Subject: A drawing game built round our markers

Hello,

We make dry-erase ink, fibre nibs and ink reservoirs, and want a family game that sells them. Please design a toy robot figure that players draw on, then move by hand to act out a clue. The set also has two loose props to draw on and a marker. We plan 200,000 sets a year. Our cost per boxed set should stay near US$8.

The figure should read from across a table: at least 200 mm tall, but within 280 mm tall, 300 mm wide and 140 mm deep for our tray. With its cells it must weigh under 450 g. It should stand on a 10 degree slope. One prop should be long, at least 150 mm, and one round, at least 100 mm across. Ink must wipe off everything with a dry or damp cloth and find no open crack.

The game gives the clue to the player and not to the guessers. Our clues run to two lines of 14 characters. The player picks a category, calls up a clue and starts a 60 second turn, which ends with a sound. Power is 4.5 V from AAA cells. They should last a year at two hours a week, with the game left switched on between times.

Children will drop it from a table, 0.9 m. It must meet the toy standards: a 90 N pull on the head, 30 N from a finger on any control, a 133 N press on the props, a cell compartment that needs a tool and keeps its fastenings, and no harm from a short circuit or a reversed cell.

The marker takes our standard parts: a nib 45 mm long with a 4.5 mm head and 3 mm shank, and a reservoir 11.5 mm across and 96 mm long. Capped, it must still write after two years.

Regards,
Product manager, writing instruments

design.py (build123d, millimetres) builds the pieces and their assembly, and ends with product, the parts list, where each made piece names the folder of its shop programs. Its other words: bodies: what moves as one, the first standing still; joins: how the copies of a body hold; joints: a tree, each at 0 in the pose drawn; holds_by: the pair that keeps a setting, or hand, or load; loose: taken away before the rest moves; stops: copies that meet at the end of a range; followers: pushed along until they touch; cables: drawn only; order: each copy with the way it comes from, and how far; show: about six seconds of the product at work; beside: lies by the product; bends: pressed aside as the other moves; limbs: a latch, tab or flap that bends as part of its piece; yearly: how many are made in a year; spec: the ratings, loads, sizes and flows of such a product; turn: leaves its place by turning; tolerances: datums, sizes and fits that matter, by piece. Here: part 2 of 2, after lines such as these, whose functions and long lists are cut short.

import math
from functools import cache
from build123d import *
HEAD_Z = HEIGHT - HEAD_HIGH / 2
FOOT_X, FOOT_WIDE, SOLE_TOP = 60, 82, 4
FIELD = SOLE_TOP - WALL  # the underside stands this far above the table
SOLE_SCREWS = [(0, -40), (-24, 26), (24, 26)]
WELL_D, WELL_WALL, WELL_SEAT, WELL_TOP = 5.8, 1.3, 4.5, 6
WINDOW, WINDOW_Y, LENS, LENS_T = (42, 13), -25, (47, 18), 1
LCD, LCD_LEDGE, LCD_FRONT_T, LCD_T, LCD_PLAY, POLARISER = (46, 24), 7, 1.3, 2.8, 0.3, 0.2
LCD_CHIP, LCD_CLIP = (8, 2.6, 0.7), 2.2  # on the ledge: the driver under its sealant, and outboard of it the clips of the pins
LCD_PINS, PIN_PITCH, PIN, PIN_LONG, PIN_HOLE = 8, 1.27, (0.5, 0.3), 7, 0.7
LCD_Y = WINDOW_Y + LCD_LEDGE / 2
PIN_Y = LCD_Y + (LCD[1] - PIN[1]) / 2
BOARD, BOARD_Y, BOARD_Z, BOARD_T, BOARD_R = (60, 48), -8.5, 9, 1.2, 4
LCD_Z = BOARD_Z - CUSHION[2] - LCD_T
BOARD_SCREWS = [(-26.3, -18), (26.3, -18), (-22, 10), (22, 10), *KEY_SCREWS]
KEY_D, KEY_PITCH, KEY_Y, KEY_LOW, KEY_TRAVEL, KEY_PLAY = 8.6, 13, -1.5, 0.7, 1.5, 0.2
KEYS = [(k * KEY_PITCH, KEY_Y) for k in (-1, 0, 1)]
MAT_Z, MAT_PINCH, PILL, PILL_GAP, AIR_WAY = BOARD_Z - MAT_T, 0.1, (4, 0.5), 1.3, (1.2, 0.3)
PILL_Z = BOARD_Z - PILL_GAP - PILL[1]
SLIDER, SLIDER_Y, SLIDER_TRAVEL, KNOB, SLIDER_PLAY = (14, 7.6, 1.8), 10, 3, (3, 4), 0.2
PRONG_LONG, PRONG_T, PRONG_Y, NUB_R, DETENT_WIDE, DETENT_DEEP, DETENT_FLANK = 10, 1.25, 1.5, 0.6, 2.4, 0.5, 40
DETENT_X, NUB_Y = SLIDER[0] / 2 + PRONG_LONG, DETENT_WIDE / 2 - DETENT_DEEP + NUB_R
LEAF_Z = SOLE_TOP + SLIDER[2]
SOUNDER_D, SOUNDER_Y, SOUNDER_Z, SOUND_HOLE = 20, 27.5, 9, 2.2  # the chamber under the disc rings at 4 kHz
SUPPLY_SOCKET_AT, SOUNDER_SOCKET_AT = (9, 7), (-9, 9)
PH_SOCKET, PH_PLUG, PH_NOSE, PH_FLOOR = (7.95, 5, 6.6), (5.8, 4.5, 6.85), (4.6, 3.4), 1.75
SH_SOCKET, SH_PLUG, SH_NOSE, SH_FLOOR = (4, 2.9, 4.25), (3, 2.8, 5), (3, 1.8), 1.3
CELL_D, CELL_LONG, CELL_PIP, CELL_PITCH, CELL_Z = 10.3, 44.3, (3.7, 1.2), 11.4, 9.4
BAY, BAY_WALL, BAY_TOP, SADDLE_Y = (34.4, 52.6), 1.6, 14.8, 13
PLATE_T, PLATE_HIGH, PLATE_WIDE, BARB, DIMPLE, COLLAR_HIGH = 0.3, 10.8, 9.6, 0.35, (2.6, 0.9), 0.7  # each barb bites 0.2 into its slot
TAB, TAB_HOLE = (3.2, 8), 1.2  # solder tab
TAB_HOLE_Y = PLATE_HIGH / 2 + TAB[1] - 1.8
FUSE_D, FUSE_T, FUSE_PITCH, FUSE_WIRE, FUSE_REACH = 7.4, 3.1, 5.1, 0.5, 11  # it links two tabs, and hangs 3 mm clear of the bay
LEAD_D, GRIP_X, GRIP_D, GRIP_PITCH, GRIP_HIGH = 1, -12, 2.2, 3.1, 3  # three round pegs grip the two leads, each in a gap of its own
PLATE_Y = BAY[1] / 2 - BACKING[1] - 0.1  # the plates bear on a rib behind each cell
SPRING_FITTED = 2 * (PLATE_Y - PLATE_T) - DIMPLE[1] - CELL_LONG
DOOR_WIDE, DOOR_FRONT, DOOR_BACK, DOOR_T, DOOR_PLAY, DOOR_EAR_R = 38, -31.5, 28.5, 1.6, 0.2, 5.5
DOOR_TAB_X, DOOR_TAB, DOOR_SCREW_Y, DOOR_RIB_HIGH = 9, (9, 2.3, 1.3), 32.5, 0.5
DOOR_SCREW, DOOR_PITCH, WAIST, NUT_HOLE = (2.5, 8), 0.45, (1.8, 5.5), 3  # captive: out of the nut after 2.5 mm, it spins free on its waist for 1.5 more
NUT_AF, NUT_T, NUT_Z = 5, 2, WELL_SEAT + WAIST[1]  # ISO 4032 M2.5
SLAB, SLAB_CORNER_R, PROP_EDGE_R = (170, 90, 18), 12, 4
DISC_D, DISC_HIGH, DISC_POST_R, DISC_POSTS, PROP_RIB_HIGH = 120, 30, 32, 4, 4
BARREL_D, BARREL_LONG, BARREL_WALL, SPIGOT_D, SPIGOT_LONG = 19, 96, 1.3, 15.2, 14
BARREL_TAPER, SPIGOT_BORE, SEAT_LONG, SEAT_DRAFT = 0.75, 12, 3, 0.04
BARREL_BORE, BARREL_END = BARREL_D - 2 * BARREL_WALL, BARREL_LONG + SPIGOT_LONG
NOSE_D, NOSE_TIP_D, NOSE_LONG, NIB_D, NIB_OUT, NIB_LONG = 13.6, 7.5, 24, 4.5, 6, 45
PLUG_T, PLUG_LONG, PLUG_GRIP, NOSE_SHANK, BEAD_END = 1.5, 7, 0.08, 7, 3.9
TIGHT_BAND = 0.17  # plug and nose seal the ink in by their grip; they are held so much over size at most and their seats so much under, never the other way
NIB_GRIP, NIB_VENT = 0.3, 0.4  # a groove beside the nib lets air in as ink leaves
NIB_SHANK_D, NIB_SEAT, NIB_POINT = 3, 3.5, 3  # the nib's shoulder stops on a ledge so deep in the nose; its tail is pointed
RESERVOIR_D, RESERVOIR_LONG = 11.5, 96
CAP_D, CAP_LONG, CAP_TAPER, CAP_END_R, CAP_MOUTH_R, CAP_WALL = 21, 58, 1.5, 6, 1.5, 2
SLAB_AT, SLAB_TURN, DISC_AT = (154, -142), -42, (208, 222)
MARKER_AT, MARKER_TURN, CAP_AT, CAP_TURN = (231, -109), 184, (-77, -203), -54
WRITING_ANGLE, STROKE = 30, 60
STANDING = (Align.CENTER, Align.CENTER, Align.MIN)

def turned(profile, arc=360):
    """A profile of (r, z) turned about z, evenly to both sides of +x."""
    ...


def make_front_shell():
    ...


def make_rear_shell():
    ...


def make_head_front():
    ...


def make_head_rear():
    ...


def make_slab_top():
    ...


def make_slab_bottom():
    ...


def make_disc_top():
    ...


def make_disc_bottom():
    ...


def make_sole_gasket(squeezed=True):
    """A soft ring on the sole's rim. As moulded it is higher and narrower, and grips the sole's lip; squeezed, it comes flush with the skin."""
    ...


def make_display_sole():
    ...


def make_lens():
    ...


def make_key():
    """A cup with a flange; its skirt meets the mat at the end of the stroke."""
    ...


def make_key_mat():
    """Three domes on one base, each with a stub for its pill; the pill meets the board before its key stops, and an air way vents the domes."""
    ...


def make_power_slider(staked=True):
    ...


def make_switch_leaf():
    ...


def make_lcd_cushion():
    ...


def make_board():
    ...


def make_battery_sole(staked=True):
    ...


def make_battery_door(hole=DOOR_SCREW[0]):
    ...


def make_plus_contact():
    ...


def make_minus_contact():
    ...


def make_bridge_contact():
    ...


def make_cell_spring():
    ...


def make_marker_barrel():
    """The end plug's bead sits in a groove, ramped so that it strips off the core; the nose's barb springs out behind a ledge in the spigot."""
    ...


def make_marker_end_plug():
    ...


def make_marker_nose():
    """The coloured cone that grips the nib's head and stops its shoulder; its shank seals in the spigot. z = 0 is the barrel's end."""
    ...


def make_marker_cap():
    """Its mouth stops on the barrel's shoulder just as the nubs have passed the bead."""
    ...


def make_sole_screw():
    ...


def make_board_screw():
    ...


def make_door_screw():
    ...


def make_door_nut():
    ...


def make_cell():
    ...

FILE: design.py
def make_lcd():
    """Two panes; the front one runs on as a ledge, which carries the driver and the row of pins."""
    edge = LCD[1] / 2
    with BuildPart() as lcd:
        with Locations((0, 0, POLARISER)):
            Box(*LCD, LCD_FRONT_T - POLARISER, align=STANDING)
        with Locations((0, -LCD_LEDGE / 2)):
            Box(LCD[0], LCD[1] - LCD_LEDGE, LCD_T, align=STANDING)
        with Locations((0, edge - LCD_LEDGE + LCD_CHIP[1] / 2 + 0.5, LCD_FRONT_T)):
            Box(*LCD_CHIP, align=STANDING)
        with Locations((0, edge, LCD_FRONT_T)):
            Box(LCD_PINS * PIN_PITCH + 1, LCD_CLIP, LCD_CHIP[2], align=(Align.CENTER, Align.MAX, Align.MIN))
        with Locations((0, PIN_Y - LCD_Y, POLARISER)):
            with GridLocations(PIN_PITCH, 0, LCD_PINS, 1):
                Box(*PIN, PIN_LONG, align=STANDING)
    return lcd.part


def make_key_pill():
    with BuildPart() as pill:
        Cylinder(PILL[0] / 2, PILL[1], align=STANDING)
    return pill.part


def make_fuse():
    """A disc on two legs that are spread to the cells' pitch; y = 0 is where they pass the tabs."""
    with BuildPart() as fuse:
        with Locations((0, FUSE_REACH)):
            Cylinder(FUSE_D / 2, FUSE_T)
        fillet(fuse.edges().filter_by(GeomType.CIRCLE), 1)
        for side in (-1, 1):
            wide, narrow = side * CELL_PITCH / 2, side * FUSE_PITCH / 2
            with BuildLine() as leg:
                FilletPolyline((wide, -1.5), (wide, 2), (narrow, 6), (narrow, FUSE_REACH), radius=1)
            with BuildSketch(Plane(leg.line @ 0, z_dir=leg.line % 0)):
                Circle(FUSE_WIRE / 2)
            sweep(path=leg.line)
    return fuse.part


def make_sounder():
    with BuildPart() as sounder:
        Cylinder(SOUNDER_D / 2, 0.2, align=STANDING)
        Cylinder(7, 0.45, align=STANDING)
    return sounder.part


def plug_nose(nose, grow=0):
    """The part of a plug that enters its socket, with the rib that keys it."""
    with BuildSketch() as section:
        Rectangle(nose[0] + grow, nose[1] + grow)
        with Locations((0, nose[1] / 2)):
            Rectangle(nose[0] / 4 + grow, 0.5 + grow)
    return section.sketch


def plug_body(socket, size, nose, floor):
    inside = socket[2] - floor
    with BuildPart() as plug:
        extrude(plug_nose(nose), inside)
        with Locations((0, 0, inside)):
            Box(size[0], size[1], size[2] - inside, align=STANDING)
    return plug.part


def socket_body(size, nose, floor):
    with BuildPart() as socket:
        Box(*size, align=STANDING)
        extrude(Pos(0, 0, floor) * plug_nose(nose, -0.02), size[2], mode=Mode.SUBTRACT)
    return socket.part


def make_supply_socket():
    return socket_body(PH_SOCKET, PH_NOSE, PH_FLOOR)


def make_supply_plug():
    return plug_body(PH_SOCKET, PH_PLUG, PH_NOSE, PH_FLOOR)


def make_sounder_socket():
    return socket_body(SH_SOCKET, SH_NOSE, SH_FLOOR)


def make_sounder_plug():
    return plug_body(SH_SOCKET, SH_PLUG, SH_NOSE, SH_FLOOR)


def make_marker_nib():
    tail, shank = NIB_OUT - NIB_LONG, NIB_SHANK_D / 2
    with BuildPart() as nib:
        add(turned([(0, tail), (0.4, tail), (shank, tail + NIB_POINT), (shank, -NIB_SEAT), (NIB_D / 2, -NIB_SEAT), (NIB_D / 2, 1.5), (0.7, NIB_OUT), (0, NIB_OUT)]))
        fillet(nib.edges().group_by(Axis.Z)[-1], 0.6)
    return nib.part


def make_ink_reservoir():
    with BuildPart() as reservoir:
        Cylinder(RESERVOIR_D / 2, RESERVOIR_LONG, align=STANDING)
        with Locations((0, 0, BARREL_END + NOSE_LONG + NIB_OUT - NIB_LONG - PLUG_LONG)):
            Cylinder((NIB_SHANK_D - NIB_GRIP) / 2, NIB_LONG, align=STANDING, mode=Mode.SUBTRACT)
    return reservoir.part


# Places
DISPLAY, BATTERY = Pos(-FOOT_X, 0), Pos(FOOT_X, 0)
UPWARD = Rot(X=180)
BOARD_TOP = BOARD_Z + BOARD_T
SLIDER_ON = DISPLAY * Pos(SLIDER_TRAVEL / 2, SLIDER_Y)
FRONT_END, REAR_END = BATTERY * Pos(0, -PLATE_Y, CELL_Z) * Rot(X=90) * Rot(Y=180), BATTERY * Pos(0, PLATE_Y, CELL_Z) * Rot(X=90)
SPRING_PLACES = [REAR_END * Pos(-CELL_PITCH, 0, PLATE_T), FRONT_END * Pos(0, 0, PLATE_T), REAR_END * Pos(CELL_PITCH, 0, PLATE_T)]
SLAB_PLACE = Pos(*SLAB_AT, SLAB[2] / 2) * Rot(Z=SLAB_TURN)
DISC_PLACE = Pos(*DISC_AT, DISC_HIGH / 2)
MARKER = Pos(*MARKER_AT, SLAB[2] + BARREL_D / 2 + 0.02) * Rot(Z=MARKER_TURN) * Rot(Y=90 + BARREL_TAPER)
CAP_PLACE = Pos(*CAP_AT, CAP_D / 2) * Rot(Z=CAP_TURN) * Rot(Y=90 + CAP_TAPER)

if __name__ == "__main__":
    key, pill, spring, cell = make_key(), make_key_pill(), make_cell_spring(), make_cell()
    plus, minus = make_plus_contact(), make_minus_contact()
    sole_screw, board_screw, gasket = make_sole_screw(), make_board_screw(), make_sole_gasket()
    assembly = Compound(children=[
        Location() * make_rear_shell(),  # Rear shell-1
        Location() * make_front_shell(),  # Front shell-1
        Location() * make_head_rear(),  # Head rear-1
        Location() * make_head_front(),  # Head front-1
        DISPLAY * make_display_sole(),  # Display sole-1
        DISPLAY * Pos(0, WINDOW_Y, FIELD) * make_lens(),  # Lens-1
        DISPLAY * Pos(0, LCD_Y, LCD_Z) * make_lcd(),  # LCD-1
        DISPLAY * Pos(0, WINDOW_Y, LCD_Z + LCD_T) * make_lcd_cushion(),  # LCD cushion-1
        *[DISPLAY * Pos(x, y) * key for x, y in KEYS],  # Key
        DISPLAY * Pos(0, KEY_Y) * make_key_mat(),  # Key mat-1
        *[DISPLAY * Pos(x, y, PILL_Z) * pill for x, y in KEYS],  # Key pill
        SLIDER_ON * make_power_slider(),  # Power slider-1
        SLIDER_ON * Pos(0, 0, LEAF_Z) * make_switch_leaf(),  # Switch leaf-1
        DISPLAY * Pos(0, SOUNDER_Y, SOUNDER_Z) * make_sounder(),  # Sounder-1
        DISPLAY * Pos(0, 0, BOARD_Z) * make_board(),  # Board-1
        *[DISPLAY * Pos(x, y, BOARD_TOP) * board_screw for x, y in BOARD_SCREWS],  # Board screw
        DISPLAY * Pos(*SUPPLY_SOCKET_AT, BOARD_TOP) * make_supply_socket(),  # Supply socket-1
        DISPLAY * Pos(*SUPPLY_SOCKET_AT, BOARD_TOP + PH_FLOOR) * make_supply_plug(),  # Supply plug-1
        DISPLAY * Pos(*SOUNDER_SOCKET_AT, BOARD_TOP) * make_sounder_socket(),  # Sounder socket-1
        DISPLAY * Pos(*SOUNDER_SOCKET_AT, BOARD_TOP + SH_FLOOR) * make_sounder_plug(),  # Sounder plug-1
        BATTERY * make_battery_sole(),  # Battery sole-1
        *[foot * gasket for foot in (DISPLAY, BATTERY)],  # Sole gasket
        FRONT_END * Pos(CELL_PITCH, 0) * plus,  # Plus contact-1
        FRONT_END * Pos(-CELL_PITCH, 0) * plus,  # Plus contact-2
        REAR_END * Pos(CELL_PITCH, 0) * minus,  # Minus contact-1
        FRONT_END * minus,  # Minus contact-2
        REAR_END * Pos(-CELL_PITCH / 2, 0) * make_bridge_contact(),  # Bridge contact-1
        BATTERY * Pos(CELL_PITCH / 2, -PLATE_Y, CELL_Z + TAB_HOLE_Y - (TAB_HOLE - FUSE_WIRE) / 2) * make_fuse(),  # Fuse-1
        *[place * spring for place in SPRING_PLACES],  # Cell spring
        *[place * Pos(0, 0, SPRING_FITTED) * cell for place in SPRING_PLACES],  # Cell
        BATTERY * make_battery_door(),  # Battery door-1
        BATTERY * Pos(0, DOOR_SCREW_Y, WELL_SEAT) * UPWARD * make_door_screw(),  # Door screw-1
        BATTERY * Pos(0, DOOR_SCREW_Y, NUT_Z) * make_door_nut(),  # Door nut-1
        *[foot * Pos(x, y, WELL_SEAT) * UPWARD * sole_screw for foot in (DISPLAY, BATTERY) for x, y in SOLE_SCREWS],  # Sole screw
        SLAB_PLACE * make_slab_bottom(),  # Slab bottom-1
        SLAB_PLACE * make_slab_top(),  # Slab top-1
        DISC_PLACE * make_disc_bottom(),  # Disc bottom-1
        DISC_PLACE * make_disc_top(),  # Disc top-1
        MARKER * make_marker_barrel(),  # Marker barrel-1
        MARKER * make_marker_end_plug(),  # Marker end plug-1
        MARKER * Pos(0, 0, BARREL_END) * make_marker_nose(),  # Marker nose-1
        MARKER * Pos(0, 0, BARREL_END + NOSE_LONG) * make_marker_nib(),  # Marker nib-1
        MARKER * Pos(0, 0, PLUG_LONG) * make_ink_reservoir(),  # Ink reservoir-1
        CAP_PLACE * make_marker_cap(),  # Marker cap-1
    ])

# Electrics. One rail: three AAA cells in series, 4.5 V, about 2 mA awake and 5 mA with the sounder.
# The resettable fuse (0.1 A) links the second cell to the third at the bay, so that a short in any lead or on the board runs through it.
# Plus and minus contact -> red and black lead (28 AWG) -> J1 -> reverse guard -> power slider -> 3 V regulator -> controller and clue memory.
# Keys: carbon pills on combs, to three inputs of the controller. LCD: supply and I2C through its eight pins;
# transistor Q3 cuts it and the pull-ups off for sleep, when the unit draws under 10 microamps.
# Sounder: transistor Q2 -> J2 -> two leads. There is no motor and no stop button; the slider cuts all.
UP, DOWN, LEFT, RIGHT = (0, 0, 1), (0, 0, -1), (-1, 0, 0), (1, 0, 0)


def supply_lead(colour, x, end):
    """The battery sole's pigtail: from a solder tab through the pegs, up one leg, loose over the crotch and down the other to the plug, with a bow of slack in each foot."""
    y, roof, plug_x = end * GRIP_PITCH / 2, BAY_TOP + BAY_WALL, -FOOT_X + SUPPLY_SOCKET_AT[0] + end
    way = [((FOOT_X + x, end * (PLATE_Y - PLATE_T), CELL_Z + TAB_HOLE_Y), (0, -end, 0)),
           ((FOOT_X + GRIP_X + 8, end * 8, roof + 2), (0, -end, -0.2)), ((FOOT_X + GRIP_X, y, roof + LEAD_D), LEFT),
           ((FOOT_X + GRIP_X - 8, y, 25), UP), ((FOOT_X + 4, y, 34), (1, 0, 0.5)), ((FOOT_X - 2, y, 48), (-1, 0, 0.4)),
           ((28, y, 55), LEFT), ((0, y, 50), LEFT), ((-28, y, 55), LEFT),
           ((-FOOT_X, y, 48), (-1, 0, -0.5)), ((-FOOT_X - 20, y + 3, 34), DOWN), ((-FOOT_X, y + 6, 28), RIGHT),
           ((plug_x, SUPPLY_SOCKET_AT[1], BOARD_TOP + PH_FLOOR + PH_PLUG[2]), DOWN)]
    return {"d": LEAD_D, "finish": f"{colour} plastic", "through": [["figure", at, heading] for at, heading in way]}


def sounder_lead(colour, x, z, lane):
    plug_x = -FOOT_X + SOUNDER_SOCKET_AT[0] + lane / 2
    way = [((-FOOT_X + x, SOUNDER_Y, SOUNDER_Z + z), UP), ((plug_x, 18, 22), (0, -1, 0)),
           ((plug_x, SOUNDER_SOCKET_AT[1], BOARD_TOP + SH_FLOOR + SH_PLUG[2]), DOWN)]
    return {"d": 0.7, "finish": f"{colour} plastic", "through": [["figure", at, heading] for at, heading in way]}


def made(folder, material="ABS", finish="white plastic", **more):
    return {"folder": folder, "material": material, "finish": finish, **more}


def copies(name, count):
    return [f"{name}-{k + 1}" for k in range(count)]


def put(names, way=None, travel=20, **more):
    return {"put": [names] if isinstance(names, str) else names, **({"from": list(way), "travel": travel} if way else {}), **more}


def prong(name, side):
    """One arm of the slider's fork, which bends outward about its root."""
    ys = sorted((side * 0.1, side * SLIDER[1] / 2))
    return {"name": name, "of": "Power slider-1", "box": [[-DETENT_X - 1, ys[0], SOLE_TOP - 1], [-SLIDER[0] / 2 - 0.5, ys[1], LEAF_Z + 1]],
            "at": (SLIDER_ON * Pos(-SLIDER[0] / 2, side * (PRONG_Y + PRONG_T / 2), SOLE_TOP)).position, "axis": (0, 0, -side), "range": [0, 3]}


FRONT, REAR = (0, -1, 0), (0, 1, 0)
MARKER_AXIS, MARKER_PARTS = Plane(MARKER).z_dir, ["Marker barrel-1", "Marker end plug-1", "Marker nose-1", "Marker nib-1", "Ink reservoir-1"]
MARKER_PIVOT = (MARKER * Pos(BARREL_D / 2 - 1.3, 0, BARREL_END + NOSE_LONG - 6)).position
BLUE = "#1468e0 plastic"

product = {
    "name": "Pictionary Man drawing game toy",
    "yearly": 200000,
    "pieces": {
        "Rear shell": made("rear_shell"),
        "Front shell": made("front_shell"),
        "Head rear": made("head_rear"),
        "Head front": made("head_front"),
        "Display sole": made("display_sole"),
        "Lens": made("lens", "acrylic", "clear"),
        "LCD": {"bought": "reflective chip-on-glass LCD, 2 x 16 dot-matrix characters, ST7032i, I2C, 2.7 to 5.5 V, 46 x 24, 8 tinned pins at 1.27", "material": "glass", "finish": "#9aa58c plastic", "grams": 6.5},
        "LCD cushion": made("lcd_cushion", "foam", "black foam"),
        "Key": made("key", finish="light grey plastic"),
        "Key mat": made("key_mat", "silicone", "#8fd0c0 rubber"),
        "Key pill": {"bought": "conductive carbon-silicone contact pill 4 x 0.5, under 100 ohm", "material": "silicone", "finish": "black rubber", "grams": 0.01},
        "Power slider": made("power_slider", finish="light grey plastic", set=True),
        "Switch leaf": made("switch_leaf", "phosphor bronze", "nickel", flexible=True),
        "Sounder": {"bought": "piezo sounder disc 20 mm, 4 kHz, 3 to 30 V", "material": "brass", "finish": "brass", "grams": 0.8},
        "Board": made("board", "FR4", "green plastic"),
        "Board screw": {"bought": "TAPPING 2x6", "finish": "zinc steel"},
        "Supply socket": {"bought": "JST PH socket B2B-PH-SM4-TB, 2 A", "material": "PA6", "finish": "ivory plastic", "grams": 0.3},
        "Supply plug": {"bought": "JST PH plug PHR-2, 2 A", "material": "PA6", "finish": "white plastic", "grams": 0.2},
        "Sounder socket": {"bought": "JST SH socket BM02B-SRSS-TB, 1 A", "material": "PA6", "finish": "ivory plastic", "grams": 0.1},
        "Sounder plug": {"bought": "JST SH plug SHR-02V-S, 1 A", "material": "PA6", "finish": "white plastic", "grams": 0.05},
        "Battery sole": made("battery_sole", set=True),
        "Sole gasket": made("sole_gasket", "silicone", "black rubber"),
        "Plus contact": made("plus_contact", "brass C260", "nickel"),
        "Minus contact": made("minus_contact", "brass C260", "nickel"),
        "Bridge contact": made("bridge_contact", "brass C260", "nickel"),
        "Cell spring": made("cell_spring", "spring steel", "nickel"),
        "Cell": {"bought": "CELL AAA"},
        "Fuse": {"bought": "resettable PTC fuse MF-R010, radial leads, holds 0.1 A, trips at 0.2 A, 60 V", "material": "copper", "finish": "yellow plastic", "grams": 0.3},
        "Battery door": made("battery_door", threads=[{"male": False, "d": DOOR_SCREW[0], "pitch": DOOR_PITCH, "from": [0, DOOR_SCREW_Y, WELL_SEAT], "to": [0, DOOR_SCREW_Y, WELL_TOP]}]),
        "Door screw": {"bought": "captive cross-head pan screw M2.5 x 8, waisted", "material": "cold-heading steel C10C", "finish": "zinc steel", "grams": 0.5,
                       "threads": [{"male": True, "d": DOOR_SCREW[0], "pitch": DOOR_PITCH, "from": [0, 0, -WAIST[1]], "to": [0, 0, -DOOR_SCREW[1]]}]},
        "Door nut": {"bought": "ISO4032 M2.5", "finish": "zinc steel"},
        "Sole screw": {"bought": "TAPPING 2.6x8", "finish": "zinc steel"},
        "Slab bottom": made("slab_bottom"),
        "Slab top": made("slab_top"),
        "Disc bottom": made("disc_bottom"),
        "Disc top": made("disc_top"),
        "Marker barrel": made("marker_barrel", "PP"),
        "Marker end plug": made("marker_end_plug", "PP"),
        "Marker nose": made("marker_nose", "PP", BLUE),
        "Marker nib": {"bought": "fibre bullet nib 4.5 x 45", "material": "felt", "finish": "dark blue felt", "grams": 0.3},
        "Ink reservoir": {"bought": "fibre reservoir 11.5 x 96 with dry-erase ink", "material": "felt", "finish": "blue felt", "grams": 4},
        "Marker cap": made("marker_cap", "PP", BLUE),
    },
    "bodies": {
        "figure": ["Rear shell-1"],
        "category key": ["Key-1"],
        "clue key": ["Key-2"],
        "timer key": ["Key-3"],
        "slider": ["Power slider-1", "Switch leaf-1"],
        "marker": MARKER_PARTS,
    },
    "joins": [
        ["Front shell-1", "Rear shell-1", "weld"],  # ultrasonic, like the next three: far-field, by a horn cut to the skin, over a film that saves the gloss
        ["Head front-1", "Head rear-1", "weld"],
        ["Slab top-1", "Slab bottom-1", "weld"],
        ["Disc top-1", "Disc bottom-1", "weld"],
        ["Lens-1", "Display sole-1", "glue"],
        ["Sounder-1", "Display sole-1", "glue"],
        ["LCD cushion-1", "LCD-1", "glue"],  # self-adhesive, like the next
        ["LCD cushion-1", "Board-1", "glue"],
        ["LCD-1", "Board-1", "solder"],  # by its pins
        *(["Key mat-1", pill, "overmould"] for pill in copies("Key pill", len(KEYS))),
        ["Power slider-1", "Switch leaf-1", "stake"],  # by heat
        ["Supply socket-1", "Board-1", "solder"],
        ["Sounder socket-1", "Board-1", "solder"],
        ["Supply plug-1", "Supply socket-1", "press"],  # both plugs hold by their own contacts and detents
        ["Sounder plug-1", "Sounder socket-1", "press"],
        ["Cell spring-1", "Bridge contact-1", "solder"],
        ["Cell spring-2", "Minus contact-2", "solder"],
        ["Cell spring-3", "Minus contact-1", "solder"],
        ["Fuse-1", "Minus contact-2", "solder"],
        ["Fuse-1", "Plus contact-2", "solder"],
        *([plate, "Battery sole-1", "press"] for plate in (*copies("Plus contact", 2), *copies("Minus contact", 2), "Bridge contact-1")),  # by their barbs
        ["Battery sole-1", "Door nut-1", "stake"],  # by heat
        ["Marker end plug-1", "Marker barrel-1", "snap"],
        ["Marker nose-1", "Marker barrel-1", "snap"],
        ["Marker nib-1", "Marker nose-1", "press"],
        ["Ink reservoir-1", "Marker nib-1", "press"],
    ],
    "joints": [
        *({"name": name, "type": "slide", "on": "figure", "moves": name, "at": [x - FOOT_X, y, FIELD], "axis": UP, "range": [0, KEY_TRAVEL], "holds_by": [f"Key-{k + 1}", "Key mat-1"]}
          for k, (name, (x, y)) in enumerate(zip(("category key", "clue key", "timer key"), KEYS))),
        {"name": "power", "type": "slide", "on": "figure", "moves": "slider", "at": [-FOOT_X, SLIDER_Y, SOLE_TOP], "axis": RIGHT, "range": [-SLIDER_TRAVEL, 0], "holds_by": ["front prong", "Display sole-1"]},
        {"name": "marker", "type": "turn-slide", "on": "figure", "moves": "marker", "loose": True, "at": MARKER_PIVOT, "axis": Plane(SLAB_PLACE).x_dir,
         "about": Plane(MARKER).y_dir, "range": {"slide": [0, STROKE], "turn": [0, WRITING_ANGLE]}, "holds_by": "hand"},
    ],
    "stops": [
        {"joint": "power", "at": 0, "between": ["Power slider-1", "Display sole-1"]},
        {"joint": "power", "at": -SLIDER_TRAVEL, "between": ["Power slider-1", "Display sole-1"]},
    ],
    "limbs": [prong("front prong", -1), prong("rear prong", 1)],
    "followers": [{"joint": name, "between": [name, "Display sole-1"], "toward": -1} for name in ("front prong", "rear prong")],
    "bends": [["Key mat-1", key] for key in copies("Key", 3)],
    "cables": [
        supply_lead("red", -CELL_PITCH, -1),
        supply_lead("black", CELL_PITCH, 1),
        sounder_lead("red", -4, 0.45, 1),
        sounder_lead("black", -8.5, 0.2, -1),
    ],
    "beside": ["Slab bottom-1", "Slab top-1", "Disc bottom-1", "Disc top-1", "Marker cap-1", *MARKER_PARTS],
    "order": [
        {"group": "head", "steps": [put("Head rear-1"), put("Head front-1", FRONT)]},
        put("Rear shell-1"),
        put("@head", FRONT, 100),
        put("Front shell-1", FRONT, 90),  # the body is welded, filled round the head with ABS adhesive and coated, all while empty
        {"group": "bridge", "steps": [put("Bridge contact-1"), put("Cell spring-1", FRONT)]},
        {"group": "front minus", "steps": [put("Minus contact-2"), put("Cell spring-2", REAR)]},
        {"group": "rear minus", "steps": [put("Minus contact-1"), put("Cell spring-3", FRONT)]},
        {"group": "battery", "steps": [
            put("Battery sole-1"), put("Sole gasket-2", UP), put("Door nut-1", UP), put(copies("Plus contact", 2), DOWN, 25), put("@front minus", DOWN, 25), put("@rear minus", DOWN, 25),
            put("@bridge", DOWN), put("Fuse-1", REAR, 5)]},  # the fuse and the pigtail, its plug crimped on, are soldered to the tabs on the bench
        put("@battery", DOWN, 30),  # the plug goes ahead of it, up this leg and down the other
        put(copies("Sole screw", 6)[3:], DOWN),
        {"group": "switch", "steps": [put("Power slider-1"), put("Switch leaf-1", UP)]},
        {"group": "mat", "steps": [put("Key mat-1"), put(copies("Key pill", 3), UP)]},  # cured in
        {"group": "glass", "steps": [put("LCD-1"), put("LCD cushion-1", UP)]},
        {"group": "board", "steps": [put("Board-1"), put(["Supply socket-1", "Sounder socket-1"], UP), put("@glass", DOWN)]},
        {"group": "display", "steps": [
            put("Display sole-1"), put("Sole gasket-1", UP), put("Lens-1", DOWN), put(copies("Key", 3), UP), put("@mat", UP), put("@switch", UP), put("Sounder-1", UP), put("@board", UP),
            put(copies("Board screw", len(BOARD_SCREWS)), UP), put("Sounder plug-1", UP),
            put("Supply plug-1", UP)]},  # last, beside the open foot that it hangs out of
        put("@display", DOWN, 30),
        put(copies("Sole screw", 6)[:3], DOWN),
        put(copies("Cell", 3), DOWN),
        put("Battery door-1", (0, 0.5, -1), turn={"at": [FOOT_X, DOOR_FRONT, FIELD], "axis": RIGHT, "angle": -50}),
        put("Door screw-1", DOWN),
        {"group": "slab", "steps": [put("Slab bottom-1"), put("Slab top-1", UP)]},
        put("@slab", UP),
        {"group": "disc", "steps": [put("Disc bottom-1"), put("Disc top-1", UP)]},
        put("@disc", UP),
        {"group": "marker", "steps": [
            put("Marker barrel-1"), put("Marker nose-1", MARKER_AXIS), put("Ink reservoir-1", -MARKER_AXIS, 110),
            put("Marker end plug-1", -MARKER_AXIS), put("Marker nib-1", MARKER_AXIS, 40)]},
        put("@marker", UP),
        put("Marker cap-1", UP),
    ],
    "show": [
        {"move": {"power": -SLIDER_TRAVEL}, "seconds": 0.5},
        {"move": {"power": 0}, "seconds": 0.5},
        *({"move": {name: to}, "seconds": 0.4} for name in ("category key", "clue key", "timer key") for to in (KEY_TRAVEL, 0)),
        {"move": {"marker.turn": WRITING_ANGLE}, "seconds": 0.7},
        {"move": {"marker.slide": STROKE}, "seconds": 1},
        {"move": {"marker.slide": 0}, "seconds": 0.8},
        {"move": {"marker.turn": 0}, "seconds": 0.5},
    ],
    "tolerances": {
        "Marker barrel": {"features": [{"at": [bore / 2, 0, z], "size": [-TIGHT_BAND, 0]} for bore, z in ((BARREL_BORE, SEAT_LONG - 1), (SPIGOT_BORE, BARREL_END - SEAT_LONG + 1))]},
        "Marker end plug": {"features": [{"at": [(BARREL_BORE + PLUG_GRIP) / 2, 0, SEAT_LONG / 2], "size": [0, TIGHT_BAND]}]},
        "Marker nose": {"features": [{"at": [(SPIGOT_BORE + PLUG_GRIP - SEAT_DRAFT) / 2, 0, -SEAT_LONG / 2], "size": [0, TIGHT_BAND]}]},
    },
    "spec": {
        "grams": 390,  # an estimate: the figure with its cells, without the 175 g of props and marker
        "volts": 4.5, "use": "toy", "drop_mm": 900,
        "loads": [{"on": "Head front-1", "newtons": 90, "way": UP, "at": [0, 0, HEAD_Z]}, {"joint": "power", "newtons": 30}, {"joint": "clue key", "newtons": 30}],  # a toy's pull test, a finger's full force
    },
}
